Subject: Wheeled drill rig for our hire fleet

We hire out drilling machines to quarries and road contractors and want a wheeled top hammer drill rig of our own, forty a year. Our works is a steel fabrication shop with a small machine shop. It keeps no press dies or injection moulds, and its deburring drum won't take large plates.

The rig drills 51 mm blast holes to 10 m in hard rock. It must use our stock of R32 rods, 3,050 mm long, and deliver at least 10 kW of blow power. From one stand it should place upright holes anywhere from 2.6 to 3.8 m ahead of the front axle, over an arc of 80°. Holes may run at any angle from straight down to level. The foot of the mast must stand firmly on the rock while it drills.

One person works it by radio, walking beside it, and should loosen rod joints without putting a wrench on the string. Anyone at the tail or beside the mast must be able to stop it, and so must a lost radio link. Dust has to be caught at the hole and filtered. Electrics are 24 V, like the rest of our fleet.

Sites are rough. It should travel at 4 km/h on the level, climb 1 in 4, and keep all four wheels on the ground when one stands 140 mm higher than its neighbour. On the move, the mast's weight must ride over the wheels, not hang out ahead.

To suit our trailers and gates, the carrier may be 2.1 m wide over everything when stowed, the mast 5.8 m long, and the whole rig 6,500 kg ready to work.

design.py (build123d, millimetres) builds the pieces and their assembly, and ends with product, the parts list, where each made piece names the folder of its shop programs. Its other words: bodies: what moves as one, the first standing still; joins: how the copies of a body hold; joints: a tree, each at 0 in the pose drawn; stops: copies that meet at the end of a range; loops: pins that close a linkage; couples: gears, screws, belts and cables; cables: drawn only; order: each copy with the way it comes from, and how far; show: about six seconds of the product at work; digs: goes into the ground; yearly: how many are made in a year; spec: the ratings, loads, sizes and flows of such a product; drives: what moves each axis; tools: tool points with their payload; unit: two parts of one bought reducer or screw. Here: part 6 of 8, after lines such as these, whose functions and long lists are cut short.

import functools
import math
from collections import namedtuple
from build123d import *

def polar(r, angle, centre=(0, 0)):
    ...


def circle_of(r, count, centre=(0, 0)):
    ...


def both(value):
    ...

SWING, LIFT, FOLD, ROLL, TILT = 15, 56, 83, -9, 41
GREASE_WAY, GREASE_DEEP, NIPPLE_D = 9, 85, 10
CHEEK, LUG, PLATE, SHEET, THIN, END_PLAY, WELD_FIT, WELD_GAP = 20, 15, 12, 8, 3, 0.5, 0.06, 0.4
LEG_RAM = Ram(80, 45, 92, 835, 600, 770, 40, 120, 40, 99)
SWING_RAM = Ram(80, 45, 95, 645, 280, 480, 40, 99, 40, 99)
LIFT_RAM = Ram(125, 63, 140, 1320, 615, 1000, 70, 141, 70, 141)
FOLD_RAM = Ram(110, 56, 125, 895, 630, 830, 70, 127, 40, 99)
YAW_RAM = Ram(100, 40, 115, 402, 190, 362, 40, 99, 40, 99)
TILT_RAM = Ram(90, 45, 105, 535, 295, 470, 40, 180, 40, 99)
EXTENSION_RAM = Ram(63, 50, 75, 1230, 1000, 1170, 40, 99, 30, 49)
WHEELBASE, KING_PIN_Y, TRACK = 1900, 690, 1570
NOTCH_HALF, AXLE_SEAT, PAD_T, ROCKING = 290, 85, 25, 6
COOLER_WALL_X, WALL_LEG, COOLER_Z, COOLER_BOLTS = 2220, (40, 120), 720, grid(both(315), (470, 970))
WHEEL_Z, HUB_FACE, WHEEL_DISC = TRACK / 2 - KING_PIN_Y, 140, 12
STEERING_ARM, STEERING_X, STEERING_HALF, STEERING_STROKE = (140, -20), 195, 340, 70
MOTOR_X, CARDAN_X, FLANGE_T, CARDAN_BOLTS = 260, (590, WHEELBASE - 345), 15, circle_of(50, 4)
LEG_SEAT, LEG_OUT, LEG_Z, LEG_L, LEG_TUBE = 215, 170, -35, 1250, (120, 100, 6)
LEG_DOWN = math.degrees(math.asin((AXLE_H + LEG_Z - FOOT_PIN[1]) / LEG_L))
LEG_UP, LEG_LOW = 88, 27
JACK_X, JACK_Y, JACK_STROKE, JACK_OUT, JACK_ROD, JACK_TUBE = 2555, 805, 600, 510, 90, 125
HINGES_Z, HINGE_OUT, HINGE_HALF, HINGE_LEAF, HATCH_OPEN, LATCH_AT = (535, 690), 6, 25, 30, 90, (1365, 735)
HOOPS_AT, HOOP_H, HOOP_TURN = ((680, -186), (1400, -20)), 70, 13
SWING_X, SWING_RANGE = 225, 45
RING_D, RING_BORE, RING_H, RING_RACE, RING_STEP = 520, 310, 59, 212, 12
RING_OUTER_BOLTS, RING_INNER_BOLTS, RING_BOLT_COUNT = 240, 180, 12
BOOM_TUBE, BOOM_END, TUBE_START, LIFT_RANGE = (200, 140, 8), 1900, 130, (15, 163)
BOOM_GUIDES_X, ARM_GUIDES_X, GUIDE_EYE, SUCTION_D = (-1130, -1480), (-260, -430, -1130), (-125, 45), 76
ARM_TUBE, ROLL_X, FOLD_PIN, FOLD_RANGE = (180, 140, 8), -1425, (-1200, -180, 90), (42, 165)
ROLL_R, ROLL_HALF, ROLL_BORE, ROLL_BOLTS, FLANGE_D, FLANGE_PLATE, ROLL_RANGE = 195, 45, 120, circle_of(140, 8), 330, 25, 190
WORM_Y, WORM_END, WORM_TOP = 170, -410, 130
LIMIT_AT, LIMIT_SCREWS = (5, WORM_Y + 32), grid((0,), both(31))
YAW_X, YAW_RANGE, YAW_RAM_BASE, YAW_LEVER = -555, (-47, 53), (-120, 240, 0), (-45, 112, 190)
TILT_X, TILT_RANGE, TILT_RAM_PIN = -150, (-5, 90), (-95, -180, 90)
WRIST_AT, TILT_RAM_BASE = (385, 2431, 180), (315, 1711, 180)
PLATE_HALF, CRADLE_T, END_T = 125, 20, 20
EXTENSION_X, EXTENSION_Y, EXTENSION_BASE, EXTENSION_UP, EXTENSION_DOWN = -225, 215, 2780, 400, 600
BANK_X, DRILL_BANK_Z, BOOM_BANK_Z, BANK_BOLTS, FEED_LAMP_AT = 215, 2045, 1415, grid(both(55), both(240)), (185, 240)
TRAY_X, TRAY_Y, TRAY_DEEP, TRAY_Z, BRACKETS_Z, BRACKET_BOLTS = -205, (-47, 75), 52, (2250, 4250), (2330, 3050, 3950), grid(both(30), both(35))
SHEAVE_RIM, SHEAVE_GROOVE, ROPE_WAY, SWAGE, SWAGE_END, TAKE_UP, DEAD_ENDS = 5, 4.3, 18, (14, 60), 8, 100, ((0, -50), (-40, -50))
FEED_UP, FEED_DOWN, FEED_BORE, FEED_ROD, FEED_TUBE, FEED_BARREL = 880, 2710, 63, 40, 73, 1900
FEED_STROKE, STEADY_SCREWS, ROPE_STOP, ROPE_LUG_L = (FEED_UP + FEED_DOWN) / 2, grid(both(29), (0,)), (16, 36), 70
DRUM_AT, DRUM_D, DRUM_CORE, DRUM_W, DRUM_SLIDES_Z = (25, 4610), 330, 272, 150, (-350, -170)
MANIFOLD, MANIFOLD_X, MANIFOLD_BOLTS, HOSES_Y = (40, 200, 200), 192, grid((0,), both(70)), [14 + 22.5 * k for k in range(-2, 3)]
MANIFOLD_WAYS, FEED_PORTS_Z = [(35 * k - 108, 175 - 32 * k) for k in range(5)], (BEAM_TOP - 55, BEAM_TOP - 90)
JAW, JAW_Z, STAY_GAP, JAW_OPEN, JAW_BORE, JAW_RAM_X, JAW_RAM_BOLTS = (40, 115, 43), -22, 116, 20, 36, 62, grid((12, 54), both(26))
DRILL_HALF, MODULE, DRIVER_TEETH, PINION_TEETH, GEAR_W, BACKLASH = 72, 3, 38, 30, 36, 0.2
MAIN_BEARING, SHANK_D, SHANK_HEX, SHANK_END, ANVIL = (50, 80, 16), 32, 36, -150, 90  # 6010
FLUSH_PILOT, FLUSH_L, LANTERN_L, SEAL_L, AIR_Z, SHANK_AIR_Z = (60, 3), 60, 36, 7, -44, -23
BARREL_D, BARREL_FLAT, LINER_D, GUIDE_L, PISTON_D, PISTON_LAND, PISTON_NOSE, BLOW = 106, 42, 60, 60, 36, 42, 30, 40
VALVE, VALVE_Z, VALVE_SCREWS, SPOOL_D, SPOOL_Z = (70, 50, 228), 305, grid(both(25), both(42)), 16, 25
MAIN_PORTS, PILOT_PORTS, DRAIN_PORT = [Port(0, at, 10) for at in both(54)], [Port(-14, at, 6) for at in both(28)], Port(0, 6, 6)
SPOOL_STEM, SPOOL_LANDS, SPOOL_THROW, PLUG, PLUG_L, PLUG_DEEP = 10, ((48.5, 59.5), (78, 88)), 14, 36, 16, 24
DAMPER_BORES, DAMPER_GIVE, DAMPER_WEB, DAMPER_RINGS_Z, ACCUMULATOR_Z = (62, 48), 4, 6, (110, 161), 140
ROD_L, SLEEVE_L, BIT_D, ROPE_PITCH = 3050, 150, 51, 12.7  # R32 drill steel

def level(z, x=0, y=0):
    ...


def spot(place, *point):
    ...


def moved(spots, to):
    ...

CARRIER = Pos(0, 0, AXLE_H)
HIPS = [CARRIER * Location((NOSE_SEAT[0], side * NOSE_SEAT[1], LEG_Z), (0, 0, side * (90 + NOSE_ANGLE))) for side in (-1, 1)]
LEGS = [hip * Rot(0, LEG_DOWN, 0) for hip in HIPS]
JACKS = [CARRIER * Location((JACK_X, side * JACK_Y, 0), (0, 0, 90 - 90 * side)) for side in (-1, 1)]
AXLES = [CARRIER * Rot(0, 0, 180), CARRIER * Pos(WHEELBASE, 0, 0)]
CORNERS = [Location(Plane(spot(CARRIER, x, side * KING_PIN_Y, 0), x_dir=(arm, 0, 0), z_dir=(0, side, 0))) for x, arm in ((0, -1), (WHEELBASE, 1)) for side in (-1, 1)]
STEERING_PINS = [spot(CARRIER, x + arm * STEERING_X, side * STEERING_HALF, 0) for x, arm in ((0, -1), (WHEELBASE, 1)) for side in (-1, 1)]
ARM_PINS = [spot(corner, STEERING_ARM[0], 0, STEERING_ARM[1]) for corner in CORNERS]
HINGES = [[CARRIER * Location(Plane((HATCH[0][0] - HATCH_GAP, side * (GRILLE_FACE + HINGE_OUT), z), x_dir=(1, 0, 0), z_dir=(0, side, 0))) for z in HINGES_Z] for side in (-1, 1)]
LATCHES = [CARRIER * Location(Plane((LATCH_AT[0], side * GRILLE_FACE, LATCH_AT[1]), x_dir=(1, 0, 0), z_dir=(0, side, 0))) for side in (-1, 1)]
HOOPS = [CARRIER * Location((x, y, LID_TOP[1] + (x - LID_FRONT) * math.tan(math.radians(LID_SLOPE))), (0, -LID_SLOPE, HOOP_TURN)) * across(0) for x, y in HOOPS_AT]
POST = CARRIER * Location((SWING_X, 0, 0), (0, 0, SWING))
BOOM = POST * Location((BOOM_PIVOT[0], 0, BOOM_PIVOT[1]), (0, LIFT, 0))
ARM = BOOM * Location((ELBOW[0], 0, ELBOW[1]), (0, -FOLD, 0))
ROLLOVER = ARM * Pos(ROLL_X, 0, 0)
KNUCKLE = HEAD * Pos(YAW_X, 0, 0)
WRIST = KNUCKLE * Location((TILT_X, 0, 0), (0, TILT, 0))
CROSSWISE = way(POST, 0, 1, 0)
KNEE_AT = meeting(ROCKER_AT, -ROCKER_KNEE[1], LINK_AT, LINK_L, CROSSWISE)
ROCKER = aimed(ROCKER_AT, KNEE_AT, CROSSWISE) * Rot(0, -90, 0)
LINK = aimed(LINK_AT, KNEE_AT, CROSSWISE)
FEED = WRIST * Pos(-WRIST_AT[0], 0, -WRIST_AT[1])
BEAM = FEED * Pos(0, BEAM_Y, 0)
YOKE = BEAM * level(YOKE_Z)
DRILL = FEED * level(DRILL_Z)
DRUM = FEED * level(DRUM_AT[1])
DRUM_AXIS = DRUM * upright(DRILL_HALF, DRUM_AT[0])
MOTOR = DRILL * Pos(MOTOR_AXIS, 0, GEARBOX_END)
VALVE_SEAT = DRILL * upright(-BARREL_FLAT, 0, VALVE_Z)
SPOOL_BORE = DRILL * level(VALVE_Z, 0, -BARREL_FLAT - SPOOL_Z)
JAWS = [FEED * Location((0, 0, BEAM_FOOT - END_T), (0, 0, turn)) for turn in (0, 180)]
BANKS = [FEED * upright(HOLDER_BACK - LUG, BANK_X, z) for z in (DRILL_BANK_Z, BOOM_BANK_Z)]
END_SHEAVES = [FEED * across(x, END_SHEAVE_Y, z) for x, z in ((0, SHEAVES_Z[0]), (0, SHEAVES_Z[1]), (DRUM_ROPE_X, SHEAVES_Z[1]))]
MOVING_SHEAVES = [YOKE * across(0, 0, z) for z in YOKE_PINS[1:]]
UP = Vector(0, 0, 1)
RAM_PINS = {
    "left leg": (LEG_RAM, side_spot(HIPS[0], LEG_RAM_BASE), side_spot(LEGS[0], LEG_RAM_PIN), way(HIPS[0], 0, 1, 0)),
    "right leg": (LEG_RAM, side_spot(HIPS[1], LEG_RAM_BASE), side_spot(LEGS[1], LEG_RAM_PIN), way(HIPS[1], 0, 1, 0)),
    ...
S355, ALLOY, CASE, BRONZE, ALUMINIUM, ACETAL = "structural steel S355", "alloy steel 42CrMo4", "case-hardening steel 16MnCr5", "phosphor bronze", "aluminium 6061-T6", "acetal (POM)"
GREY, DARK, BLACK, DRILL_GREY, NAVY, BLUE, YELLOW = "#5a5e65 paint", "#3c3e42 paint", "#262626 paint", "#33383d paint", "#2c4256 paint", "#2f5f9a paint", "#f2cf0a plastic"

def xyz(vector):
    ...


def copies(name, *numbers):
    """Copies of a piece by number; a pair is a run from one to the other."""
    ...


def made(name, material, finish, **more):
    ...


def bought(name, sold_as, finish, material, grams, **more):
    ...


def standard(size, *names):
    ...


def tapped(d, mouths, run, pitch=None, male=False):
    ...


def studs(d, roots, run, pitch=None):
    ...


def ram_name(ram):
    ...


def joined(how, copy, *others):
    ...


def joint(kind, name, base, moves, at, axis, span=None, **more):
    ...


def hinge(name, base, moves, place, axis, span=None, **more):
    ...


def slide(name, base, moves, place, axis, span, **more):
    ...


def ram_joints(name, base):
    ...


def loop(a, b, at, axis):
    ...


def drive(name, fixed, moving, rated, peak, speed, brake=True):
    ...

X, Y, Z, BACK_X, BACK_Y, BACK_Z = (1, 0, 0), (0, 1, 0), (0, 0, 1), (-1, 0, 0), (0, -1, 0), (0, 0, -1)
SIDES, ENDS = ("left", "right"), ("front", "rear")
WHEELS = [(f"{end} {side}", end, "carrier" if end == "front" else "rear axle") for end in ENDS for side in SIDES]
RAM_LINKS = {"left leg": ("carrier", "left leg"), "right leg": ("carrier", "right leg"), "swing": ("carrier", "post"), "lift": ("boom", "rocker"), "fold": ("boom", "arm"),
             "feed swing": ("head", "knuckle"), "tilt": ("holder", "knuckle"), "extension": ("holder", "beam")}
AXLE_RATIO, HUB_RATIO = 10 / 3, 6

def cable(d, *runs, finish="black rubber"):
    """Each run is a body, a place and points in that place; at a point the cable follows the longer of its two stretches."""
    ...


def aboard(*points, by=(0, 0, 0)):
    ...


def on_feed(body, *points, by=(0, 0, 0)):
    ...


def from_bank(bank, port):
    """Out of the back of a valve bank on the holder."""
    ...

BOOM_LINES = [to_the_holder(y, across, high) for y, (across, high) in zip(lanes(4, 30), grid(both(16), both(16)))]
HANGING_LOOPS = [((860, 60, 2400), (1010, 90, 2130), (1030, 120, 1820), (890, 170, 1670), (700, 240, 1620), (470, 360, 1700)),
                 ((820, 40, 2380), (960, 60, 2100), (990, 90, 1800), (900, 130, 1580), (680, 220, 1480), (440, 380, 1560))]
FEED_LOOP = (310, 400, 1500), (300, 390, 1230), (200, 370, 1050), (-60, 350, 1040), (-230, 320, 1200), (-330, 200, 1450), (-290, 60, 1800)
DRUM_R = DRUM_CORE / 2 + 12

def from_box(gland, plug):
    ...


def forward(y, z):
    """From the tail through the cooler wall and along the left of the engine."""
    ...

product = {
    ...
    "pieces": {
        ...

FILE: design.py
        **bought("Hinge leaf", "weld-on torque hinge 50 x 60, 1.5 Nm, with a stop at 90 degrees", BLACK, "steel", 35),
        **bought("Latch foot", "weld-on turn latch with spring detent", BLACK, "steel", 12),
        **bought("Latch tongue", "weld-on turn latch with spring detent", BLACK, "steel", 55),
        **bought("Cover washer", "large washer ISO 7093-1, 8.4 x 24 x 2", "zinc steel", "steel", 6),
        **bought("Head lamp", "LED head lamp 24 V 20 W, tapped M8", "#dfe3e8 plastic", "aluminium", 450, threads=tapped(8, [(0, 0, 0)], (0, 0, 18))),
        **made("Lid", S355, DARK),
        **made("Bay wall", S355, DARK),
        **made("Hose hoop", S355, DARK),
        **made("Tail panel", S355, DARK),
        **bought("Stop station", "emergency stop station, latching, two NC contacts", YELLOW, "PC", 180),
        **bought("Stop button", "emergency stop station, latching, two NC contacts", "#c0281e plastic", "PA6", 30),
        **bought("Master switch", "battery master switch 24 V 250 A, lockable", "black plastic", "PA6", 420),
        **bought("Master key", "battery master switch 24 V 250 A, lockable", "#c0281e plastic", "PA6", 30),
        **made("Tail cap", "ASA", "#3c3e42 plastic"),
        # Post
        **bought("Swing ring", "slewing ring 520 x 310 x 59, four-point, sealed", BLACK, "steel", 25000),
        **bought("Swing race", "slewing ring 520 x 310 x 59, four-point, sealed", BLACK, "steel", 23000, threads=tapped(16, [(x, y, RING_H) for x, y in circle_of(RING_INNER_BOLTS, RING_BOLT_COUNT)], (0, 0, RING_STEP - RING_H))),
        **made("Post base", S355, GREY),
        **made("Post cheek", S355, GREY),
        **made("Post web", S355, GREY),
        **made("Post stub", S355, GREY),
        **made("Swing lever", S355, GREY),
        # Booms
        **made("Boom tube", S355, GREY),
        **made("Root plate", S355, GREY),
        **made("Elbow saddle", S355, GREY),
        **made("Elbow web", S355, GREY),
        **made("Elbow cheek", S355, GREY),
        **made("Elbow back", S355, GREY),
        **made("Boom rest", S355, GREY),
        **made("Hose guide", S355, GREY),
        **made("Lamp stalk", S355, GREY),
        **bought("Work lamp", "LED work lamp 24 V 20 W, tapped M10", BLACK, "aluminium", 600, threads=tapped(10, [(0, 0, 0)], (0, 0, 18))),
        **made("Rocker plate", S355, GREY),
        **made("Rocker tie", S355, GREY),
        **made("Link plate", S355, GREY),
        **made("Rod spacer", S355, GREY),
        **made("Arm tube", S355, GREY),
        **made("Fold saddle", S355, GREY),
        **made("Fold gusset", S355, GREY),
        **made("Fold lug", S355, GREY),
        **made("Arm flange", S355, GREY),
        # Rollover, head and knuckle
        **bought("Rollover housing", "worm slewing drive 14 inch, 8 kNm, with hydraulic motor and holding valve", GREY, "ductile iron", 48000, threads=tapped(16, [(ROLL_HALF, y, z) for y, z in ROLL_BOLTS], (-32, 0, 0))
                 + tapped(6, [(x, y, WORM_TOP) for x, y in moved(LIMIT_SCREWS, LIMIT_AT)], (0, 0, -16))),
        **bought("Limit switch", "geared cam limit switch, two contacts, 24 V, IP67", BLACK, "aluminium", 600),
        **standard("ISO4762 M6x16", "Limit switch screw"),
        **bought("Rollover wheel", "worm slewing drive 14 inch, 8 kNm, with hydraulic motor and holding valve", BLACK, "steel", 24000, threads=tapped(16, [(-ROLL_HALF, y, z) for y, z in ROLL_BOLTS], (32, 0, 0))),
        **made("Head flange", S355, GREY),
        **made("Head top", S355, GREY),
        **made("Head bottom", S355, GREY),
        **made("Head web", S355, GREY),
        **made("Head gusset", S355, GREY),
        **made("Yaw lug", S355, GREY),
        **made("Yaw post", S355, GREY),
        **made("Head wing", S355, GREY),
        **made("Knuckle top", S355, GREY),
        **made("Knuckle bottom", S355, GREY),
        **made("Knuckle side", S355, GREY),
        **made("Tilt lug", S355, GREY),
        **made("Yaw lever", S355, GREY),
        **made("Yaw web", S355, GREY),
        **made("Lug tie", S355, GREY),
        # Pivots
        **made("Wide boss 60", S355, GREY),
        **made("Narrow boss 60", S355, GREY),
        **made("Wide boss 50", S355, GREY),
        **made("Narrow boss 50", S355, GREY),
        **made("Leg boss 40", S355, GREY),
        **made("Bush 60", BRONZE, "bronze"),
        **made("Bush 50", BRONZE, "bronze"),
        **made("Bush 40", BRONZE, "bronze"),
        **made("Wide pin 70", ALLOY, "zinc steel"),
        **made("Wide pin 60", ALLOY, "zinc steel"),
        **made("Narrow pin 60", ALLOY, "zinc steel"),
        **made("Wide pin 50", ALLOY, "zinc steel"),
        **made("Narrow pin 50", ALLOY, "zinc steel"),
        **made("Leg pin 40", ALLOY, "zinc steel"),
        **made("Eye pin 40", ALLOY, "zinc steel"),
        **made("Narrow pin 40", ALLOY, "zinc steel"),
        **made("Small pin 30", ALLOY, "zinc steel"),
        **bought("Grease nipple", "grease nipple DIN 71412 A M10x1", "zinc steel", "steel", 6.5, threads=studs(NIPPLE_D, [(0, 0, 0)], (0, 0, -5.5), 1)),
        # Cylinders
        **bought("Leg barrel", ram_name(LEG_RAM), BLACK, "steel", 15500),
        **bought("Leg piston rod", ram_name(LEG_RAM), "chrome", "steel", 12500),
        **bought("Swing barrel", ram_name(SWING_RAM), BLACK, "steel", 13000),
        **bought("Swing piston rod", ram_name(SWING_RAM), "chrome", "steel", 10000),
        **bought("Lift barrel", ram_name(LIFT_RAM), BLACK, "steel", 48000),
        **bought("Lift piston rod", ram_name(LIFT_RAM), "chrome", "steel", 38000),
        **bought("Fold barrel", ram_name(FOLD_RAM), BLACK, "steel", 28000),
        **bought("Fold piston rod", ram_name(FOLD_RAM), "chrome", "steel", 21000),
        **bought("Feed swing barrel", ram_name(YAW_RAM), BLACK, "steel", 10500),
        **bought("Feed swing piston rod", ram_name(YAW_RAM), "chrome", "steel", 7000),
        **bought("Tilt barrel", ram_name(TILT_RAM), BLACK, "steel", 13000),
        **bought("Tilt piston rod", ram_name(TILT_RAM), "chrome", "steel", 9500),
        **bought("Extension barrel", ram_name(EXTENSION_RAM), BLACK, "steel", 13000),
        **bought("Extension piston rod", ram_name(EXTENSION_RAM), "chrome", "steel", 10500),
        # Feed holder
        **made("Holder base", S355, GREY),
        **made("Holder rib", S355, GREY),
        **made("Holder arm", S355, GREY),
        **made("Holder side", S355, GREY),
        **made("Holder cheek", S355, GREY),
        **made("Holder gusset", S355, GREY),
        **made("Holder end", S355, GREY),
        **made("Extension lug", S355, GREY),
        **made("Valve shelf", S355, GREY),
        **bought("Drill valves", "proportional valve bank, eight sections, with flushing air valve, 24 V, CAN", "#33597f paint", "cast iron", 30000),
        **bought("Boom valves", "directional valve bank with cover, four sections, 24 V, CAN", "#b9bdc4 paint", "aluminium", 16000),
        **made("Slide block", ALUMINIUM, "black anodised aluminium"),
        **made("Slide pad", ACETAL, "black plastic"),
        # Feed beam
        **made("Feed beam", "aluminium 6063-T6", "#8f8d86 aluminium"),
        **made("Rail strip", "stainless steel 304", "stainless steel"),
        **made("Top plate", S355, NAVY),
        **made("Top sheave lug", S355, NAVY),
        **made("Top guard", S355, NAVY),
        **made("Foot end", S355, BLACK),
        **made("Foot sheave lug", S355, BLACK),
        **made("Foot stay", S355, BLACK),
        **made("Hood plate", S355, BLACK),
        **made("End sheave", ALLOY, "zinc steel"),
        **made("Moving sheave", ALLOY, "zinc steel"),
        **bought("Sheave bush", "wrapped composite bush 30 x 34 x 20", "tin-plated steel", "steel", 30.16),
        **made("Sheave spacer", S355, "zinc steel"),
        **bought("Rope terminal", "swaged rope stud M12 for 8 mm rope", "zinc steel", "steel", 100, threads=studs(12, [(0, 0, 0)], (0, 0, END_T + 30))),
        **bought("Rope tensioner", "swaged rope stud M12 x 150 for 8 mm rope", "zinc steel", "steel", 180, threads=studs(12, [(0, 0, -TAKE_UP)], (0, 0, TAKE_UP + END_T + 30))),
        **bought("Anchor dowel", "slotted spring pin ISO 8752 16 x 24, 85 kN in single shear", "steel", "spring steel", 22),
        **bought("Feed barrel", "hydraulic feed cylinder 63/40 x 1795, 210 bar, with load-holding valve", BLACK, "steel", 18000, threads=tapped(16, [(0, 0, 0)], (0, 0, -28)) + tapped(6, [(x, y, -FEED_BARREL) for x, y in STEADY_SCREWS], (0, 0, 12))),
        **made("Barrel steady", ALUMINIUM, "aluminium"),
        **bought("Feed piston rod", "hydraulic feed cylinder 63/40 x 1795, 210 bar, with load-holding valve", "chrome", "steel", 19500),
        **made("Yoke plate", S355, "zinc steel"),
        **made("Yoke guide", ACETAL, "white plastic"),
        **made("Yoke spacer", S355, "zinc steel"),
        **made("Yoke pin", ALLOY, "steel"),
        **made("Anchor plate", S355, GREY),
        **made("Anchor lug", S355, GREY),
        **made("Bracket foot", S355, GREY),
        **made("Tray bracket", S355, GREY),
        **made("Hose tray", S355, "#9aa3a8 paint"),
        **made("Bulkhead", S355, GREY),
        **made("Tray stay", S355, "#9aa3a8 paint"),
        **made("Anchor arm", S355, GREY),
        **made("Feed stop", S355, GREY),
        **bought("Trip switch", "pull-wire emergency stop switch, IP67", "#e6cdd3 plastic", "PA6", 1200),
        # Rod support and suction hood
        **bought("Jaw barrel", "hydraulic block cylinder 32/20 x 20", "#33352a paint", "steel", 1250),
        **bought("Jaw piston rod", "hydraulic block cylinder 32/20 x 20", "chrome", "steel", 230, threads=studs(12, [(JAW[0] + END_PLAY - JAW_RAM_X, 0, 0)], (-11, 0, 0))),
        **made("Jaw", ALLOY, "blackened steel"),
        **made("Suction hood", S355, BLUE),
        **made("Spout", S355, BLUE),
        **made("Sole", "rubber NR", "#b8c4dc rubber"),
        # Cradle and hose drum
        **made("Cradle", ALUMINIUM, "black anodised aluminium"),
        **made("Rope lug", S355, "zinc steel"),
        **bought("Rope stop", "swaged steel stop sleeve for 8 mm rope", "zinc steel", "steel", 35),
        **made("Manifold", ALUMINIUM, "black anodised aluminium"),
        **made("Drum carriage", ALUMINIUM, "black anodised aluminium"),
        **made("Hose drum", ACETAL, "#4a5058 plastic"),
        **made("Drum axle", ALLOY, "blackened steel"),
        # Rock drill
        **made("Gear cover", ALLOY, DRILL_GREY),
        **made("Gear housing", ALLOY, DRILL_GREY),
        **bought("Bearing outer ring", "ball bearing 6010, 50 x 80 x 16", "steel", "steel", 140),
        **bought("Bearing inner ring", "ball bearing 6010, 50 x 80 x 16", "steel", "steel", 120),
        **made("Driver gear", CASE, "steel"),
        **made("Pinion", CASE, "steel"),
        **bought("Rotation motor", "orbital hydraulic motor 160 cm3, SAE A flange, 25 mm keyed shaft", BLACK, "cast iron", 5300),
        **bought("Rotation shaft", "orbital hydraulic motor 160 cm3, SAE A flange, 25 mm keyed shaft", "steel", "steel", 750),
        **bought("Key", "parallel key DIN 6885 B 8 x 7 x 32", "steel", "steel", 14),
        **made("Flushing head", "stainless steel 316", "stainless steel"),
        **bought("Flushing seal", "hydraulic rod seal 32 x 42 x 7, polyurethane u-cup", "#2d6fb5 plastic", "TPU", 4),
        **made("Lantern ring", BRONZE, "bronze"),
        **made("Damper housing", ALLOY, DRILL_GREY),
        **made("Damping piston", CASE, "steel"),
        **bought("Front damper O-ring", "O-ring 57 x 3 NBR 90", "black rubber", "rubber NBR", 1.7),
        **bought("Rear damper O-ring", "O-ring 43 x 3 NBR 90", "black rubber", "rubber NBR", 1.3),
        **bought("Guide O-ring", "O-ring 55 x 3 NBR 90", "black rubber", "rubber NBR", 1.6),
        **bought("Port O-ring", "O-ring 12 x 2 NBR 90", "black rubber", "rubber NBR", 0.17),
        **bought("Pilot O-ring", "O-ring 8 x 2 NBR 90", "black rubber", "rubber NBR", 0.12),
        **made("Drill cylinder", ALLOY, DRILL_GREY),
        **made("Piston guide", BRONZE, "bronze"),
        **bought("Piston seal", "spring-energised PTFE rod seal 36 x 46 x 7, for 15 m/s", "#6b5a3c plastic", "PTFE", 8),
        **made("Liner", CASE, "steel"),
        **made("Impact piston", CASE, "steel"),
        **made("Back head", ALLOY, DRILL_GREY),
        **bought("Side bolt", "rock drill side bolt M12 x 415, class 12.9", "blackened steel", "steel", 385, threads=studs(12, [(0, 0, -375)], (0, 0, -40))),
        **made("Valve body", ALLOY, DRILL_GREY),
        **made("Spool", CASE, "steel"),
        **bought("Screw plug", "screw plug DIN 908 M36x1.5 with sealing edge", "zinc steel", "steel", 155, threads=studs(PLUG, [(0, 0, 0)], (0, 0, -PLUG_L), 1.5)),
        **bought("Accumulator", "diaphragm accumulator 0.16 l, 250 bar, M16x1.5", BLACK, "steel", 1000, threads=studs(16, [(0, 0, 0)], (0, 0, -12), 1.5)),
        **bought("Shank adapter", "shank adapter R32, hexagon 36", "steel", "steel", 1550, threads=studs(SHANK_D, [(0, 0, SHANK_END)], (0, 0, SLEEVE_L / 2), ROPE_PITCH)),
        **bought("Coupling sleeve", "coupling sleeve R32", "blackened steel", "steel", 900, threads=tapped(SHANK_D, [(0, 0, -SLEEVE_L / 2)], (0, 0, SLEEVE_L), ROPE_PITCH)),
        **bought("Drill rod", "extension drill rod R32 x 3050", "#6b6558 steel", "steel", 17700, threads=studs(SHANK_D, [(0, 0, 0), (0, 0, SLEEVE_L / 2 - ROD_L)], (0, 0, -SLEEVE_L / 2), ROPE_PITCH)),
        **bought("Button bit", "carbide button bit 51 mm, R32", "#a88a3a paint", "steel", 750, threads=tapped(SHANK_D, [(0, 0, 70)], (0, 0, -70), ROPE_PITCH)),
        # Fasteners, set with thread locker; those that clamp plastics or rubber are only drawn up snug
        **standard("ISO4017 M10x20", "Work lamp screw", "Keeper screw"),
        **standard("ISO4017 M10x25", "Cardan bolt", "Tail screw", "Hood screw"),
        **standard("ISO4017 M10x35", "Rope lug bolt"),
        **standard("ISO4017 M10x40", "Manifold bolt"),
        **standard("ISO4017 M12x35", "Drill bolt"),
        **standard("ISO4017 M12x40", "Drum bolt"),
        **standard("ISO4017 M12x65", "Slide bolt"),
        **standard("ISO4017 M16x40", "Jack bolt"),
        **standard("ISO4017 M16x50", "Rollover bolt", "Head bolt"),
        **standard("ISO4017 M16x55", "Post bolt"),
        **standard("ISO4017 M16x70", "Ring bolt"),
        **standard("ISO4017 M20x50", "Axle bolt", "Trunnion bolt"),
        **standard("ISO4017 M6x16", "Guard screw"),
        **standard("ISO4017 M8x12", "Tank bolt", "Box bolt", "Unit bolt", "Filter bolt", "Fan bolt", "Lid screw"),
        **standard("ISO4017 M8x16", "Cooler bolt", "Collector bolt", "Collector lid bolt", "Flap screw", "Cyclone bolt", "Grille screw", "Cap screw"),
        **standard("ISO4017 M8x20", "Carrier valve bolt", "Quarter screw", "Vent screw", "Grip screw", "Head lamp screw", "Valve bolt", "Bracket bolt"),
        **standard("ISO4017 M8x25", "Anchor bolt"),
        **standard("ISO4017 M8x65", "Yoke bolt"),
        **standard("ISO4032 M12", "Engine nut", "Rope nut", "Rope lock nut"),
        **standard("ISO4032 M20", "Wheel nut"),
        **standard("ISO4032 M8", "Yoke nut", "Vent nut"),
        **standard("ISO4762 M10x35", "Flushing screw"),
        **standard("ISO4762 M10x50", "Gear cover screw"),
        **bought("Cover dowel", "parallel pin ISO 8734 8 x 20", "steel", "steel", 8),
        **bought("Cover diamond pin", "hardened diamond locating pin 8 x 20, shank m6, head g6", "steel", "steel", 6),
        **made("Stop ring", BRONZE, "bronze"),
        **made("Chuck bush", BRONZE, "bronze"),
        **standard("ISO4762 M10x60", "Jaw screw"),
        **standard("ISO4762 M12x30", "Motor screw"),
        **standard("ISO4762 M12x40", "Travel motor bolt", "Pump bolt"),
        **standard("ISO4762 M12x45", "End screw"),
        **standard("ISO4762 M16x45", "Feed cylinder bolt"),
        **standard("ISO4762 M4x10", "Board screw"),
        **standard("ISO4762 M6x12", "Stop screw"),
        **standard("ISO4762 M6x16", "Box lid screw"),
        **standard("ISO4762 M6x20", "Steady screw"),
        **standard("ISO4762 M8x25", "Switch screw"),
        **standard("ISO4762 M8x60", "Valve screw"),
    },
    "bodies": {
        "carrier": ["Deck-1"],
        "left hatch": ["Hatch-1", *copies("Hinge leaf", 1, 2)],
        "right hatch": ["Hatch-2", *copies("Hinge leaf", 3, 4)],
        "left latch": ["Latch tongue-1"],
        "right latch": ["Latch tongue-2"],
        "left leg": ["Leg tube-1", *copies("Leg cheek", 1, 2), "Leg boss 40-1", *copies("Bush 40", 1, 2), "Eye pin 40-1", "Keeper screw-16", "Grease nipple-16"],
        "right leg": ["Leg tube-2", *copies("Leg cheek", 3, 4), "Leg boss 40-2", *copies("Bush 40", 3, 4), "Eye pin 40-2", "Keeper screw-17", "Grease nipple-17"],
        "left foot": ["Foot plate-1", *copies("Foot lug", 1, 2), "Leg pin 40-5", "Keeper screw-14", "Grease nipple-14"],
        "right foot": ["Foot plate-2", *copies("Foot lug", 3, 4), "Leg pin 40-6", "Keeper screw-15", "Grease nipple-15"],
        "left jack": ["Jack rod-1"],
        "right jack": ["Jack rod-2"],
        "rear axle": ["Rear axle-1"],
        "front half shafts": ["Axle shaft-1"],
        "rear half shafts": ["Axle shaft-2"],
        "drive shaft": ["Front pinion-1", "Rear pinion-1", "Travel rotor-1", "Cardan shaft-1", *copies("Cardan bolt", (1, 8))],
        "front steering rod": ["Steering rod-1"],
        "rear steering rod": ["Steering rod-2"],
        "front left tie rod": ["Tie rod-1"],
        "front right tie rod": ["Tie rod-2"],
        "rear left tie rod": ["Tie rod-3"],
        "rear right tie rod": ["Tie rod-4"],
        "front left swivel": ["Swivel-1"],
        "front right swivel": ["Swivel-2"],
        "rear left swivel": ["Swivel-3"],
        "rear right swivel": ["Swivel-4"],
        "front left wheel": ["Hub-1", "Rim-1", "Tyre-1", *copies("Wheel nut", (1, 8))],
        "front right wheel": ["Hub-2", "Rim-2", "Tyre-2", *copies("Wheel nut", (9, 16))],
        "rear left wheel": ["Hub-3", "Rim-3", "Tyre-3", *copies("Wheel nut", (17, 24))],
        "rear right wheel": ["Hub-4", "Rim-4", "Tyre-4", *copies("Wheel nut", (25, 32))],
        "post": ["Swing race-1", *copies("Post bolt", (1, 12)), "Post base-1", *copies("Post cheek", 1, 2), "Post web-1", "Post stub-1", *copies("Swing lever", 1, 2), "Narrow pin 60-1",
            "Narrow pin 50-1", "Eye pin 40-4", *copies("Keeper screw", 5, 7, 19), *copies("Grease nipple", 5, 7, 19)],
        "boom": ["Boom tube-1", *copies("Root plate", 1, 2), *copies("Elbow saddle", 1, 2), *copies("Elbow web", (1, 4)), *copies("Elbow cheek", 1, 2), "Elbow back-1", "Boom rest-1", *copies("Hose guide", 1, 2),
            "Lamp stalk-1", "Work lamp-1", "Work lamp screw-1", "Wide boss 60-2", "Narrow boss 60-1", *copies("Bush 60", (3, 6)), "Wide pin 70-1", "Wide pin 60-1",
            *copies("Keeper screw", 1, 3), *copies("Grease nipple", 1, 3)],
        "arm": [*copies("Root plate", 3, 4), *copies("Hose guide", (3, 5)), "Arm tube-1", "Fold saddle-1", *copies("Fold gusset", 1, 2), *copies("Fold lug", 1, 2), "Limit switch-1", *copies("Limit switch screw", 1, 2), "Arm flange-1", "Rollover housing-1",
            *copies("Rollover bolt", (1, 8)), "Wide boss 60-1", *copies("Bush 60", 1, 2), "Eye pin 40-5", "Keeper screw-20", "Grease nipple-20"],
        "holder": ["Lamp stalk-2", "Work lamp-2", "Work lamp screw-2", "Narrow pin 50-3", "Narrow pin 40-1", "Eye pin 40-9", *copies("Keeper screw", 9, 24, 25),
            *copies("Grease nipple", 9, 24, 25), "Holder base-1", *copies("Holder rib", 1, 2), *copies("Holder arm", (1, 3)), "Holder side-1", *copies("Holder cheek", 1, 2),
            *copies("Holder gusset", (1, 3)), "Holder end-1", *copies("Extension lug", 1, 2), *copies("Valve shelf", 1, 2), "Drill valves-1", "Boom valves-1", *copies("Valve bolt", (1, 8)),
            *copies("Slide block", (1, 4)), *copies("Slide pad", (1, 4)), *copies("Slide bolt", (1, 8))],

        "rocker": [*copies("Rocker plate", 1, 2), "Rocker tie-1", "Rod spacer-1", "Wide pin 70-2", "Wide pin 60-2", "Wide pin 50-1", *copies("Keeper screw", 2, 4, 6),
            *copies("Grease nipple", 2, 4, 6)],
        "link": [*copies("Link plate", 1, 2), "Wide boss 50-1", "Narrow boss 50-1", *copies("Bush 50", (1, 4))],
        "head": ["Rollover wheel-1", *copies("Head bolt", (1, 8)), "Head flange-1", "Head top-1", "Head bottom-1", *copies("Head web", 1, 2), "Head gusset-1", *copies("Yaw lug", 1, 2),
                 "Yaw post-1", *copies("Head wing", 1, 2),
            "Narrow boss 50-2", *copies("Bush 50", 5, 6), "Eye pin 40-6", "Keeper screw-21", "Grease nipple-21"],
        "knuckle": ["Knuckle top-1", "Knuckle bottom-1", *copies("Knuckle side", 1, 2), *copies("Tilt lug", 1, 2), "Yaw lever-1", "Yaw web-1", "Lug tie-1", "Narrow boss 50-3", *copies("Bush 50", 7, 8),
            "Narrow pin 50-2", *copies("Eye pin 40", 7, 8), *copies("Keeper screw", 8, 22, 23), *copies("Grease nipple", 8, 22, 23)],
        "beam": [*copies("Small pin 30", (1, 3)), *copies("Keeper screw", (26, 28)), *copies("Grease nipple", (26, 28)), "Feed beam-1", *copies("Rail strip", (1, 16)), "Top plate-1",
            *copies("Top sheave lug", 1, 2), "Top guard-1", "Foot end-1", *copies("Foot sheave lug", 1, 2), *copies("Foot stay", 1, 2), "Hood plate-1", *copies("End screw", (1, 8)),
            "Sheave spacer-1", "Rope terminal-1", "Rope tensioner-1", *copies("Rope nut", 1, 2), *copies("Rope lock nut", 1, 2), "Feed barrel-1", "Barrel steady-1", *copies("Steady screw", 1, 2),
            "Feed cylinder bolt-1", "Anchor plate-1", *copies("Anchor lug", 1, 2), *copies("Anchor bolt", (1, 8)), *copies("Anchor dowel", 1, 2), *copies("Bracket foot", (1, 4)), *copies("Tray bracket", (1, 3)),
            "Hose tray-1", "Bulkhead-1", "Tray stay-1", "Anchor arm-1", "Feed stop-1", *copies("Bracket bolt", (1, 16)), *copies("Guard screw", (1, 4)), "Trip switch-1",
            *copies("Switch screw", 1, 2), *copies("Jaw barrel", 1, 2), *copies("Jaw screw", (1, 8)), "Suction hood-1", "Spout-1", "Sole-1", *copies("Hood screw", (1, 4))],
        "cradle": ["Grease nipple-29", *copies("Slide block", (5, 8)), *copies("Slide pad", (5, 8)), *copies("Slide bolt", (9, 16)), "Cradle-1", "Rope lug-1", *copies("Rope stop", 1, 2),
            *copies("Rope lug bolt", (1, 4)), "Manifold-1", *copies("Manifold bolt", 1, 2), "Gear cover-1", "Gear housing-1", *copies("Bearing outer ring", 1, 2), "Rotation motor-1",
            *copies("Motor screw", 1, 2), *copies("Gear cover screw", (1, 6)), "Cover dowel-1", "Cover diamond pin-1", "Stop ring-1", "Flushing head-1", *copies("Flushing seal", 1, 2), "Lantern ring-1", *copies("Flushing screw", (1, 4)),
            "Damper housing-1", *copies("Guide O-ring", (1, 4)), *copies("Port O-ring", 1, 2), *copies("Pilot O-ring", 1, 2), "Drill cylinder-1", *copies("Piston guide", 1, 2),
            *copies("Piston seal", 1, 2), "Liner-1", "Back head-1", *copies("Side bolt", (1, 4)), "Valve body-1", *copies("Screw plug", 1, 2), *copies("Valve screw", (1, 4)),
            *copies("Accumulator", 1, 2), *copies("Drill bolt", (1, 4))],
        "left leg barrel": ["Leg barrel-1"],
        "right leg barrel": ["Leg barrel-2"],
        "left leg rod": ["Leg piston rod-1"],
        "right leg rod": ["Leg piston rod-2"],
        "swing barrel": ["Swing barrel-1"],
        "swing rod": ["Swing piston rod-1"],
        "lift barrel": ["Lift barrel-1"],
        "lift rod": ["Lift piston rod-1"],
        "fold barrel": ["Fold barrel-1"],
        "fold rod": ["Fold piston rod-1"],
        "feed swing barrel": ["Feed swing barrel-1"],
        "feed swing rod": ["Feed swing piston rod-1"],
        "tilt barrel": ["Tilt barrel-1"],
        "tilt rod": ["Tilt piston rod-1"],
        "extension barrel": ["Extension barrel-1"],
        "extension rod": ["Extension piston rod-1"],
        "drum carriage": [*copies("Slide block", (9, 12)), *copies("Slide pad", (9, 12)), *copies("Slide bolt", (17, 24)), "Drum carriage-1", "Drum axle-1", "Drum bolt-1"],
        "foot sheave": ["End sheave-1", "Sheave bush-1"],
        "top sheave": ["End sheave-2", "Sheave bush-2"],
        "drum sheave": ["End sheave-3", "Sheave bush-3"],
        "return sheave": ["Moving sheave-1", "Sheave bush-4"],
        "pull sheave": ["Moving sheave-2", "Sheave bush-5"],
        "yoke": ["Feed piston rod-1", *copies("Yoke plate", 1, 2), *copies("Yoke guide", 1, 2), *copies("Yoke spacer", 1, 2), *copies("Yoke bolt", 1, 2), *copies("Yoke nut", 1, 2),
            *copies("Yoke pin", (1, 3))],
        "near jaw": ["Jaw piston rod-1", "Jaw-1"],
        "far jaw": ["Jaw piston rod-2", "Jaw-2"],
        "drum": ["Hose drum-1"],
        "drill string": [*copies("Bearing inner ring", 1, 2), "Driver gear-1", "Chuck bush-1", "Shank adapter-1", "Coupling sleeve-1", "Drill rod-1", "Button bit-1"],
        "pinion": ["Pinion-1", "Rotation shaft-1", "Key-1"],
        "damper": ["Damping piston-1", "Front damper O-ring-1", "Rear damper O-ring-1"],
        "piston": ["Impact piston-1"],
        "spool": ["Spool-1"],
    },
    # Steel pieces are MAG welded with fillets; the bushes are pressed in after painting
    "joins": [
        *joined("weld", "Right frame side-1", "Deck-1", "Cross plate-1", "Belly plate-1", "Axle pad-2", *copies("Axle hanger", 1, 2), *copies("Engine pad", 2, 4), "Tail plate-1",
                "Right floor-1", *copies("Floor rib", 3, 4), "Rear floor-1", "Cooler wall-1", "Front mudguard-2", "Rear mudguard-2", *copies("Leg lug", 3, 4), "Nose plate-1", "Jack beam-1"),
        *joined("weld", "Left frame side-1", "Deck-1", "Cross plate-1", "Belly plate-1", "Axle pad-1", *copies("Axle hanger", 1, 2), *copies("Engine pad", 1, 3), "Tail plate-1",
                "Left floor-1", *copies("Floor rib", 1, 2), "Rear floor-1", "Cooler wall-1", "Front mudguard-1", "Rear mudguard-1", *copies("Leg lug", 1, 2), "Nose plate-1", "Jack beam-1"),
        *joined("weld", "Deck-1", "Nose plate-1", "Cross plate-1"),
        *joined("weld", "Nose plate-1", *copies("Swing lug", 1, 2), "Tow lug-1"),
        *joined("weld", "Tail plate-1", "Rear floor-1"),
        *joined("weld", "Left floor-1", *copies("Floor rib", 1, 2), "Side frame-1"),
        *joined("weld", "Right floor-1", *copies("Floor rib", 3, 4), "Side frame-2"),
        *joined("weld", "Rear floor-1", "Cap stay-1", "Battery tray-1"),
        *joined("weld", "Jack beam-1", *copies("Jack pad", 1, 2)),
        *joined("weld", "Jack pad-1", "Cover stay-1"),
        *joined("weld", "Jack pad-2", "Cover stay-2"),
        *joined("weld", "Leg tube-1", *copies("Leg cheek", 1, 2), "Leg boss 40-1"),
        *joined("weld", "Leg tube-2", *copies("Leg cheek", 3, 4), "Leg boss 40-2"),
        *joined("weld", "Foot plate-1", *copies("Foot lug", 1, 2)),
        *joined("weld", "Foot plate-2", *copies("Foot lug", 3, 4)),
        *joined("weld", "Fuel tank bottom-1", "Fuel tank shell-1", *copies("Fuel tank end", 1, 2)),
        *joined("weld", "Fuel tank shell-1", *copies("Fuel tank end", 1, 2), *copies("Fuel pipe", 1, 2), "Filler neck-1"),
        *joined("weld", "Oil tank bottom-1", "Oil tank shell-1", *copies("Oil tank end", 1, 2), "Filler neck-3"),
        *joined("weld", "Oil tank shell-1", *copies("Oil tank end", 1, 2), "Suction pipe-1", "Filter ring-1", "Filler neck-2"),
        *joined("weld", "Collector ring-1", "Collector casing-1"),
        *joined("weld", "Collector ring-2", "Collector casing-1"),
        *joined("weld", "Collector casing-1", "Inlet stub-1", "Hopper-1"),
        *joined("weld", "Lid-1", *copies("Bay wall", 1, 2), *copies("Hose hoop", 1, 2)),
        *joined("weld", "Grille-1", *copies("Hinge foot", 1, 2), "Latch foot-1"),
        *joined("weld", "Grille-2", *copies("Hinge foot", 3, 4), "Latch foot-2"),
        *joined("weld", "Hatch-1", *copies("Hinge leaf", 1, 2)),
        *joined("weld", "Hatch-2", *copies("Hinge leaf", 3, 4)),
        *joined("weld", "Post base-1", *copies("Post cheek", 1, 2), "Post web-1", "Post stub-1"),
        *joined("weld", "Post cheek-1", "Post web-1"),
        *joined("weld", "Post cheek-2", "Post web-1"),
        *joined("weld", "Post stub-1", *copies("Swing lever", 1, 2)),
        *joined("weld", "Boom tube-1", *copies("Root plate", 1, 2), *copies("Elbow saddle", 1, 2), "Boom rest-1", *copies("Hose guide", 1, 2), "Lamp stalk-1", "Wide boss 60-2"),
        *joined("weld", "Root plate-1", "Narrow boss 60-1"),
        *joined("weld", "Root plate-2", "Narrow boss 60-1"),
        *joined("weld", "Elbow saddle-1", *copies("Elbow cheek", 1, 2)),
        *joined("weld", "Elbow saddle-2", *copies("Elbow cheek", 1, 2)),
        *[join for k in range(4) for join in joined("weld", f"Elbow web-{k + 1}", "Boom tube-1", f"Elbow cheek-{k // 2 + 1}", *copies("Elbow saddle", 1, 2))],
        *joined("weld", "Elbow cheek-1", "Elbow back-1"),
        *joined("weld", "Elbow cheek-2", "Elbow back-1"),
        *joined("weld", "Root plate-3", "Arm tube-1", "Wide boss 60-1"),
        *joined("weld", "Root plate-4", "Arm tube-1", "Wide boss 60-1"),
        *joined("weld", "Hose guide-3", "Arm tube-1"),
        *joined("weld", "Hose guide-4", "Arm tube-1"),
        *joined("weld", "Hose guide-5", "Arm tube-1"),
        *joined("weld", "Arm tube-1", "Fold saddle-1", "Arm flange-1", *copies("Fold gusset", 1, 2)),
        *joined("weld", "Fold saddle-1", *copies("Fold lug", 1, 2), *copies("Fold gusset", 1, 2)),
        *joined("weld", "Lamp stalk-2", "Holder arm-3"),
        *joined("weld", "Holder base-1", *copies("Holder rib", 1, 2), *copies("Holder arm", (1, 3)), *copies("Extension lug", 1, 2), *copies("Valve shelf", 1, 2)),
        *joined("weld", "Holder rib-2", *copies("Holder arm", (1, 3))),
        *joined("weld", "Holder arm-1", "Holder side-1"),
        *joined("weld", "Holder arm-2", "Holder side-1"),
        *joined("weld", "Holder arm-3", "Holder side-1"),
        *joined("weld", "Holder side-1", *copies("Holder cheek", 1, 2), *copies("Holder gusset", (1, 3)), "Holder end-1"),
        *joined("weld", "Holder cheek-1", "Holder end-1"),
        *joined("weld", "Holder cheek-2", "Holder end-1", *copies("Holder gusset", (1, 3))),
        *joined("weld", "Rocker plate-1", "Rocker tie-1"),
        *joined("weld", "Rocker plate-2", "Rocker tie-1", "Rod spacer-1"),
        *joined("weld", "Link plate-1", "Wide boss 50-1", "Narrow boss 50-1"),
        *joined("weld", "Link plate-2", "Wide boss 50-1", "Narrow boss 50-1"),
        *joined("weld", "Head flange-1", "Head top-1", "Head bottom-1", *copies("Head web", 1, 2), "Head gusset-1", *copies("Yaw lug", 1, 2)),
        *joined("weld", "Head top-1", *copies("Head web", 1, 2), "Head gusset-1", "Narrow boss 50-2"),
        *joined("weld", "Head bottom-1", *copies("Head web", 1, 2), "Narrow boss 50-2"),
        *joined("weld", "Yaw post-1", "Head flange-1", *copies("Yaw lug", 1, 2), *copies("Head wing", 1, 2)),
        *joined("weld", "Head wing-1", "Head flange-1", "Head top-1"),
        *joined("weld", "Head wing-2", "Head flange-1", "Head bottom-1"),
        *joined("weld", "Knuckle top-1", *copies("Knuckle side", 1, 2)),
        *joined("weld", "Knuckle bottom-1", *copies("Knuckle side", 1, 2), *copies("Tilt lug", 1, 2)),
        *joined("weld", "Knuckle side-1", "Narrow boss 50-3"),
        *joined("weld", "Knuckle side-2", "Narrow boss 50-3"),
        *joined("weld", "Tilt lug-2", "Yaw lever-1"),
        *joined("weld", "Yaw web-1", "Knuckle bottom-1", "Tilt lug-2", "Yaw lever-1"),
        *joined("weld", "Lug tie-1", "Knuckle bottom-1", *copies("Tilt lug", 1, 2), "Yaw lever-1"),
        *joined("weld", "Top plate-1", *copies("Top sheave lug", 1, 2)),
        *joined("weld", "Bracket foot-1", "Tray bracket-1"),
        *joined("weld", "Bracket foot-2", "Tray bracket-2"),
        *joined("weld", "Bracket foot-3", "Tray bracket-3"),
        *joined("weld", "Tray bracket-1", "Hose tray-1"),
        *joined("weld", "Tray bracket-2", "Hose tray-1"),
        *joined("weld", "Tray bracket-3", "Hose tray-1"),
        *joined("weld", "Hose tray-1", "Bulkhead-1", "Tray stay-1"),
        *joined("weld", "Foot end-1", *copies("Foot sheave lug", 1, 2), *copies("Foot stay", 1, 2)),
        *joined("weld", "Foot stay-1", "Hood plate-1"),
        *joined("weld", "Foot stay-2", "Hood plate-1"),
        *joined("weld", "Anchor plate-1", "Anchor arm-1"),
        *joined("weld", "Anchor lug-1", "Anchor arm-1"),
        *joined("weld", "Anchor lug-2", "Anchor arm-1"),
        *joined("weld", "Bracket foot-4", "Feed stop-1"),
        *joined("weld", "Suction hood-1", "Spout-1"),
        *joined("press", "Bush 60-1", "Wide boss 60-1"),
        *joined("press", "Bush 60-2", "Wide boss 60-1"),
        *joined("press", "Bush 60-3", "Wide boss 60-2"),
        *joined("press", "Bush 60-4", "Wide boss 60-2"),
        *joined("press", "Bush 60-5", "Narrow boss 60-1"),
        *joined("press", "Bush 60-6", "Narrow boss 60-1"),
        *joined("press", "Bush 50-1", "Wide boss 50-1"),
        *joined("press", "Bush 50-2", "Wide boss 50-1"),
        *joined("press", "Bush 50-3", "Narrow boss 50-1"),
        *joined("press", "Bush 50-4", "Narrow boss 50-1"),
        *joined("press", "Bush 50-5", "Narrow boss 50-2"),
        *joined("press", "Bush 50-6", "Narrow boss 50-2"),
        *joined("press", "Bush 50-7", "Narrow boss 50-3"),
        *joined("press", "Bush 50-8", "Narrow boss 50-3"),
        *joined("press", "Bush 40-1", "Leg boss 40-1"),
        *joined("press", "Bush 40-2", "Leg boss 40-1"),
        *joined("press", "Bush 40-3", "Leg boss 40-2"),
        *joined("press", "Bush 40-4", "Leg boss 40-2"),
        *joined("press", "Sheave bush-1", "End sheave-1"),
        *joined("press", "Sheave bush-2", "End sheave-2"),
        *joined("press", "Sheave bush-3", "End sheave-3"),
        *joined("press", "Sheave bush-4", "Moving sheave-1"),
        *joined("press", "Sheave bush-5", "Moving sheave-2"),
        *joined("press", "Yoke guide-1", *copies("Yoke pin", (1, 3))),
        *joined("press", "Yoke guide-2", *copies("Yoke pin", (1, 3))),
        *joined("press", "Anchor plate-1", *copies("Anchor dowel", 1, 2)),
        *joined("press", "Feed beam-1", *copies("Anchor dowel", 1, 2)),
        *joined("press", "Gear housing-1", "Cover dowel-1", "Cover diamond pin-1"),
        *joined("press", "Gear cover-1", "Stop ring-1"),
        *joined("glue", "Sole-1", "Suction hood-1"),
        *joined("clamp", "Duct sleeve-1", "Inlet stub-1", "Cyclone-1"),
        *joined("clamp", "Rain cap-1", "Air cleaner-1"),
        *joined("clamp", "Terminal fuses-1", "Battery-2"),
    ],
    "joints": [
        hinge("swing", "carrier", "post", POST, Z, (-SWING_RANGE - SWING, SWING_RANGE - SWING)),
        hinge("lift", "post", "boom", BOOM, Y, [end - LIFT for end in LIFT_RANGE]),
        hinge("fold", "boom", "arm", ARM, BACK_Y, [end - FOLD for end in FOLD_RANGE]),
        hinge("rollover", "arm", "head", ROLLOVER, X, (-ROLL_RANGE - ROLL, ROLL_RANGE - ROLL)),
        hinge("feed swing", "head", "knuckle", KNUCKLE, Z, YAW_RANGE),
        hinge("tilt", "knuckle", "holder", WRIST, Y, [end - TILT for end in TILT_RANGE]),
        slide("extension", "holder", "beam", BEAM * level(WRIST_AT[1]), Z, (-EXTENSION_DOWN, EXTENSION_UP)),
        slide("feed", "beam", "cradle", DRILL, Z, (-FEED_DOWN, FEED_UP), after={"near jaw": JAW_OPEN, "far jaw": JAW_OPEN}),
        hinge("rotation", "cradle", "drill string", DRILL, Z),
        hinge("rotation motor", "cradle", "pinion", MOTOR, Z),
        slide("percussion", "cradle", "piston", DRILL * level(VALVE_Z), Z, (0, BLOW), holds_by="load"),
        slide("spool", "cradle", "spool", SPOOL_BORE, Z, (0, SPOOL_THROW), holds_by="load"),
        slide("damper", "cradle", "damper", DRILL * level(ACCUMULATOR_Z), Z, (0, DAMPER_GIVE), holds_by="load"),
        slide("feed cylinder", "beam", "yoke", YOKE, Z, (-FEED_UP / 2, FEED_DOWN / 2)),
        slide("drum travel", "beam", "drum carriage", DRUM, Z, (-FEED_DOWN / 2, FEED_UP / 2)),
        hinge("drum", "drum carriage", "drum", DRUM_AXIS, Z),
        *[hinge(f"{name} sheave", "beam", f"{name} sheave", place, Z) for name, place in zip(("foot", "top", "drum"), END_SHEAVES)],
        *[hinge(f"{name} sheave", "yoke", f"{name} sheave", place, Z) for name, place in zip(("return", "pull"), MOVING_SHEAVES)],
        *[slide(f"{name} jaw", "beam", f"{name} jaw", jaw * Pos(JAW_RAM_X, 0, JAW_Z), X, (0, JAW_OPEN)) for name, jaw in zip(("near", "far"), JAWS)],
        hinge("rocker", "boom", "rocker", ROCKER, Y),
        hinge("link", "post", "link", LINK, Y),
        *[hinge(f"{side} leg", "carrier", f"{side} leg", hip, Y, (-LEG_UP - LEG_DOWN, LEG_LOW - LEG_DOWN)) for side, hip in zip(SIDES, HIPS)],
        *[hinge(f"{side} foot", f"{side} leg", f"{side} foot", leg * Pos(LEG_L, 0, 0), Y, slack=True) for side, leg in zip(SIDES, LEGS)],
        *[slide(f"{side} jack", "carrier", f"{side} jack", jack, BACK_Z, (-JACK_OUT, JACK_STROKE - JACK_OUT)) for side, jack in zip(SIDES, JACKS)],
        *[each for name, (base, _) in RAM_LINKS.items() for each in ram_joints(name, base)],
        hinge("rear axle", "carrier", "rear axle", AXLES[1], X, both(ROCKING), holds_by="load"),
        *[hinge(f"{side} latch", "carrier", f"{side} latch", LATCHES[k], Z, holds_by=[f"Latch foot-{k + 1}", f"Latch tongue-{k + 1}"]) for k, side in enumerate(SIDES)],
        *[hinge(f"{side} hatch", "carrier", f"{side} hatch", HINGES[k][0], BACK_Y, (0, HATCH_OPEN), after={f"{side} latch": 90}, holds_by=[f"Hinge foot-{2 * k + 1}", f"Hinge leaf-{2 * k + 1}"]) for k, side in enumerate(SIDES)],
        hinge("travel", "carrier", "drive shaft", CARRIER * Pos(MOTOR_X, 0, 0), X),
        *[hinge(f"{end} half shafts", base, f"{end} half shafts", CARRIER * Pos(x, 0, 0), Y) for end, base, x in zip(ENDS, ("carrier", "rear axle"), (0, WHEELBASE))],
        *[slide(f"{end} steering", base, f"{end} steering rod", axle * Pos(STEERING_X, 0, 0), Y, both(STEERING_STROKE)) for end, base, axle in zip(ENDS, ("carrier", "rear axle"), AXLES)],
        *[joint("hinge", f"{name} king pin", base, f"{name} swivel", corner.position, UP) for (name, _, base), corner in zip(WHEELS, CORNERS)],
        *[joint("hinge", f"{name} tie rod", f"{end} steering rod", f"{name} tie rod", pin, UP) for (name, end, _), pin in zip(WHEELS, STEERING_PINS)],
        *[joint("hinge", f"{name} wheel", f"{name} swivel", f"{name} wheel", spot(corner, 0, 0, WHEEL_Z), Y) for (name, _, _), corner in zip(WHEELS, CORNERS)],
    ],
    "loops": [
        loop("link", "rocker", KNEE_AT, CROSSWISE),
        *[loop(f"{name} rod", driven, *RAM_PINS[name][2:]) for name, (_, driven) in RAM_LINKS.items()],
        *[loop(f"{name} tie rod", f"{name} swivel", pin, UP) for (name, _, _), pin in zip(WHEELS, ARM_PINS)],
    ],
    "couples": [
        {"follows": "rotation motor", "drive": "rotation", "ratio": -DRIVER_TEETH / PINION_TEETH, "between": ["Pinion-1", "Driver gear-1"]},
        {"follows": "feed cylinder", "drive": "feed", "ratio": -1 / 2, "cable": True},
        {"follows": "drum travel", "drive": "feed cylinder", "ratio": -1, "cable": True},
        *[{"follows": f"{end} half shafts", "drive": "travel", "ratio": 1 / AXLE_RATIO, "between": [f"Axle shaft-{k + 1}", f"{end.title()} pinion-1"], "unit": True} for k, end in enumerate(ENDS)],
        *[{"follows": f"{name} wheel", "drive": f"{end} half shafts", "ratio": 1 / HUB_RATIO, "between": [f"Hub-{k + 1}", f"Axle shaft-{k // 2 + 1}"], "unit": True} for k, (name, end, _) in enumerate(WHEELS)],
    ],
    "stops": [{"joint": "rear axle", "at": side * ROCKING, "between": ["Rear axle-1", f"{name} frame side-1"]} for side, name in ((1, "Right"), (-1, "Left"))]
    + [{"joint": "feed", "at": FEED_UP, "between": ["Cradle-1", "Feed stop-1"]}]
    + [{"joint": f"{side} hatch", "at": HATCH_OPEN, "between": [f"Hinge foot-{2 * k + 1}", f"Hinge leaf-{2 * k + 1}"]} for k, side in enumerate(SIDES)],
    # At 210 bar. A cylinder's moment changes with its lever, and is rated at the shortest. The lift's lever is never under 185 mm: it pushes 47 kNm or more,
    # and pulls the boom forward again with 35 kNm or more. The legs and jacks are rated as they push
    # A cylinder's brake is its load-holding valve, the rollover's its worm, and the travel motor's the spring brakes in the axles
    "drives": [
        drive("swing", "Swing barrel-1", "Swing piston rod-1", 8800, 18000, 8),
        drive("lift", "Lift barrel-1", "Lift piston rod-1", 47000, 66000, 8),
        drive("fold", "Fold barrel-1", "Fold piston rod-1", 25900, 45000, 8),
        drive("rollover", "Rollover housing-1", "Rollover wheel-1", 8000, 10000, 12),
        drive("feed swing", "Feed swing barrel-1", "Feed swing piston rod-1", 9500, 15000, 10),
        drive("tilt", "Tilt barrel-1", "Tilt piston rod-1", 7500, 15000, 10),
        drive("extension", "Extension barrel-1", "Extension piston rod-1", 19800, 41000, 150),  # a port relief valve of 130 bar holds the push to 41 kN, a quarter of what buckles the rod
        drive("feed", "Feed barrel-1", "Feed piston rod-1", 16000, 20000, 500),  # the rope halves the cylinder's force; a port relief valve holds the pull-back to 20 kN
        drive("rotation", "Rotation motor-1", "Rotation shaft-1", 470, 520, 1500, False),
        *[drive(f"{name} jaw", f"Jaw barrel-{k}", f"Jaw piston rod-{k}", 10000, 16000, 50, False) for k, name in ((1, "near"), (2, "far"))],
        *[drive(f"{side} leg", f"Leg barrel-{k + 1}", f"Leg piston rod-{k + 1}", 25000, 27000, 15) for k, side in enumerate(SIDES)],
        *[drive(f"{side} jack", f"Jack barrel-{k + 1}", f"Jack rod-{k + 1}", 100000, 190000, 80) for k, side in enumerate(SIDES)],
        *[drive(f"{end} steering", f"{end.title()} axle-1", f"Steering rod-{k + 1}", 40000, 55000, 50, False) for k, end in enumerate(ENDS)],
        drive("travel", "Travel motor-1", "Travel rotor-1", 400, 500, 3840),
    ],
    "tools": [{"on": "Button bit-1", "at": xyz(FEED.position), "payload_kg": 56}],  # three more rods and their sleeves, for a hole of 12 m
    "digs": ["Button bit-1", "Drill rod-1", "Sole-1"],
    "show": [
        {"move": {"feed": 200, "extension": 350}, "seconds": 0.7},
        {"move": {"lift": 12, "fold": -22, "tilt": -20, "swing": -40, "rollover": 25, "feed swing": 15}, "seconds": 1.6},
        {"move": {"lift": 0, "fold": 0, "tilt": 0, "swing": 0, "rollover": 0, "feed swing": 0}, "seconds": 1.5},
        {"move": {"extension": 0, "feed": 0}, "seconds": 0.6},
        {"move": {"feed": -2400, "rotation": 1800}, "seconds": 2, "steady": True},
    ],
    "spec": {"grams": 5600000, "volts": 24,
             "flows": [*[{"of": "oil", "bar": 150, "in": xyz(spot(VALVE_SEAT, 30, 0, SPOOL_Z)), "out": xyz(spot(DRILL, 0, -23, VALVE_Z + port.at)), "open": {"spool": at}, "shut": {"spool": SPOOL_THROW - at}, "bore": 2}
                         for port, at in zip(MAIN_PORTS, (0, SPOOL_THROW))],
                       {"of": "air", "bar": 12, "in": xyz(spot(DRILL, 0, -38, AIR_Z)), "out": xyz(spot(DRILL, 0, 0, SHANK_END - ROD_L - 20)), "bore": 5}]},
    # Supply: two 12 V 100 Ah batteries in series and the 55 A alternator give 24 V.
    #   The master switch on the tail breaks the minus lead. Both fuses sit on the plus pole: 400 A for starter and alternator, 20 A for the stop board.
    #   Starter, 4 kW: 70 mm2 from the batteries, switched by the engine's own relay.
    #   Permanent rail, 7.5 A fuse on the stop board: controller 1 A, radio receiver 0.3 A, four lamps of 0.85 A on the controller's outputs.
    #   Switched rail, 7 A through a 10 A fuse and both relays: three CAN valve banks with their own coil drivers, 1.1 A a coil, and the engine's run line;
    #   and, on outputs of the controller that this rail feeds, the travel pump's two coils of 1.1 A, the dust fan's valve, 0.8 A, and two pulse valves of 0.8 A in turn.
    #   The rollover's limit switch goes to two inputs of the controller.
    #   The two stop buttons, the trip wire switch and the receiver's stop relay lie in series with the relays' coils. When they drop, the engine
    #   stops, every spool centres, the load-holding valves close, the travel pump goes to neutral and the brake section vents the axles' spring brakes, which go on.
    #   Oil at 210 bar: the carrier's bank works legs, jacks, steering, swing, lift, fold, rollover, brakes and locks; the holder's banks work the drill, its air, the feed,
    #   the extension, the jaws, the tilt and the feed swing. Both returns pass the cooler and then the filter in the tank.
    "cables": [
        # Suction hose, from the hood at the bit to the cyclone
        cable(SUCTION_D, on_feed("beam", (172, 0, 181), (320, 0, 315), (560, 0, 390), (920, 0, 350), (1130, 0, 380), (1070, 0, 560), (840, -20, 790), (430, -120, 1130)),
              on_feed("holder", (300, -190, 1350), (340, -200, 1750), (440, -220, 2150)), ("arm", ARM, (-1980, -255, -30), (-1680, -245, 150)),
              ("arm", ARM * Pos(0, GUIDE_EYE[0], ARM_TUBE[0] / 2 + GUIDE_EYE[1]), *((x, 0, 0) for x in reversed(ARM_GUIDES_X))), ("boom", BOOM, (-2340, -215, -240), (-2080, -215, 135), (-1760, -205, 165)),
              ("boom", BOOM * Pos(0, GUIDE_EYE[0], BOOM_TUBE[0] / 2 + GUIDE_EYE[1]), *((x, 0, 0) for x in reversed(BOOM_GUIDES_X))), ("boom", BOOM, (-490, -190, 200)),
              aboard((230, -230, 1060)), *(("carrier", hoop, (0, HOOP_H, -50), (0, HOOP_H, 60)) for hoop in HOOPS), aboard((1750, 100, 1275), (2020, 100, 1225), (COOLER_WALL_X, 100, 1130), (2335, 100, 1023)), finish="#c9cfd6 plastic"),
        # Pressure, return, flushing air and harness, through both booms to the holder
        cable(28, aboard((840, -140, 545), (800, -130, 650), (690, -70, 560)), aboard((620, -45, 600), (500, -45, 640)), *BOOM_LINES[0][1:], on_feed("holder", *HANGING_LOOPS[0], by=(0, -20, 0)), ("holder", BANKS[0], (20, 60, -170), (0, 125, -80), (0, 130, 0))),
        cable(28, aboard((2110, -275, 590), (2030, -300, 590), (1750, -312, 592), (1400, -295, 605), (1150, -200, 615), (900, -50, 640), (640, -15, 620), (500, -15, 630)), *BOOM_LINES[1][1:],
              on_feed("holder", *HANGING_LOOPS[1], by=(0, -20, 0)), ("holder", BANKS[0], (50, 100, -210), (0, 180, -90), (0, 185, 0))),
        cable(28, aboard((750, 140, 780), (720, 120, 880), (620, 40, 800), (500, 15, 660)), *BOOM_LINES[2][1:], on_feed("holder", *HANGING_LOOPS[0], by=(-25, 15, 20)), ("holder", BANKS[0], (50, 10, -130), (0, 75, -70), (0, 80, 0))),
        cable(10, from_box(0, "switched"), forward(-14, 0), aboard((1200, -290, 660), (680, -10, 640), (500, 45, 620)), *BOOM_LINES[3][1:], on_feed("holder", *HANGING_LOOPS[1], by=(-25, 15, 20)), ("holder", BANKS[1], (30, 150, -110), (0, 180, -50), (0, 185, 0))),
        *[cable(16, from_bank(0, port), on_feed("holder", (BANK_X + x, 390, 1700)), ("holder", BANKS[1], (x, 125, -90), (x, 115, 0))) for port, x in ((0, -18), (1, 18))],
        # Percussion, return, rotation both ways and air, up the tray and over the drum, then from the manifold into the drill
        *[cable(22, from_bank(0, 2 + k), on_feed("holder", *FEED_LOOP[:3], by=(12 * k, y, -12 * k)), on_feed("beam", *FEED_LOOP[3:], by=(-12 * k, y, -12 * k)),
                on_feed("beam", *((TRAY_X + 26, y, z) for z in (TRAY_Z[0] - 200, TRAY_Z[0] - 10, TRAY_Z[0] + 200, TRAY_Z[1] - 250, TRAY_Z[1] - 50))),
                ("drum carriage", DRUM, *((u, y - 20, v) for u, v in (polar(DRUM_R + 1, angle, (DRUM_AT[0], 0)) for angle in (170, 130, 90, 50, 10)))),
                ("cradle", DRILL, (MANIFOLD_X - 4, (y - 20 + 3 * port) / 4, 500), (MANIFOLD_X, port, MANIFOLD[2]))) for k, (y, (port, _)) in enumerate(zip(HOSES_Y, MANIFOLD_WAYS))],
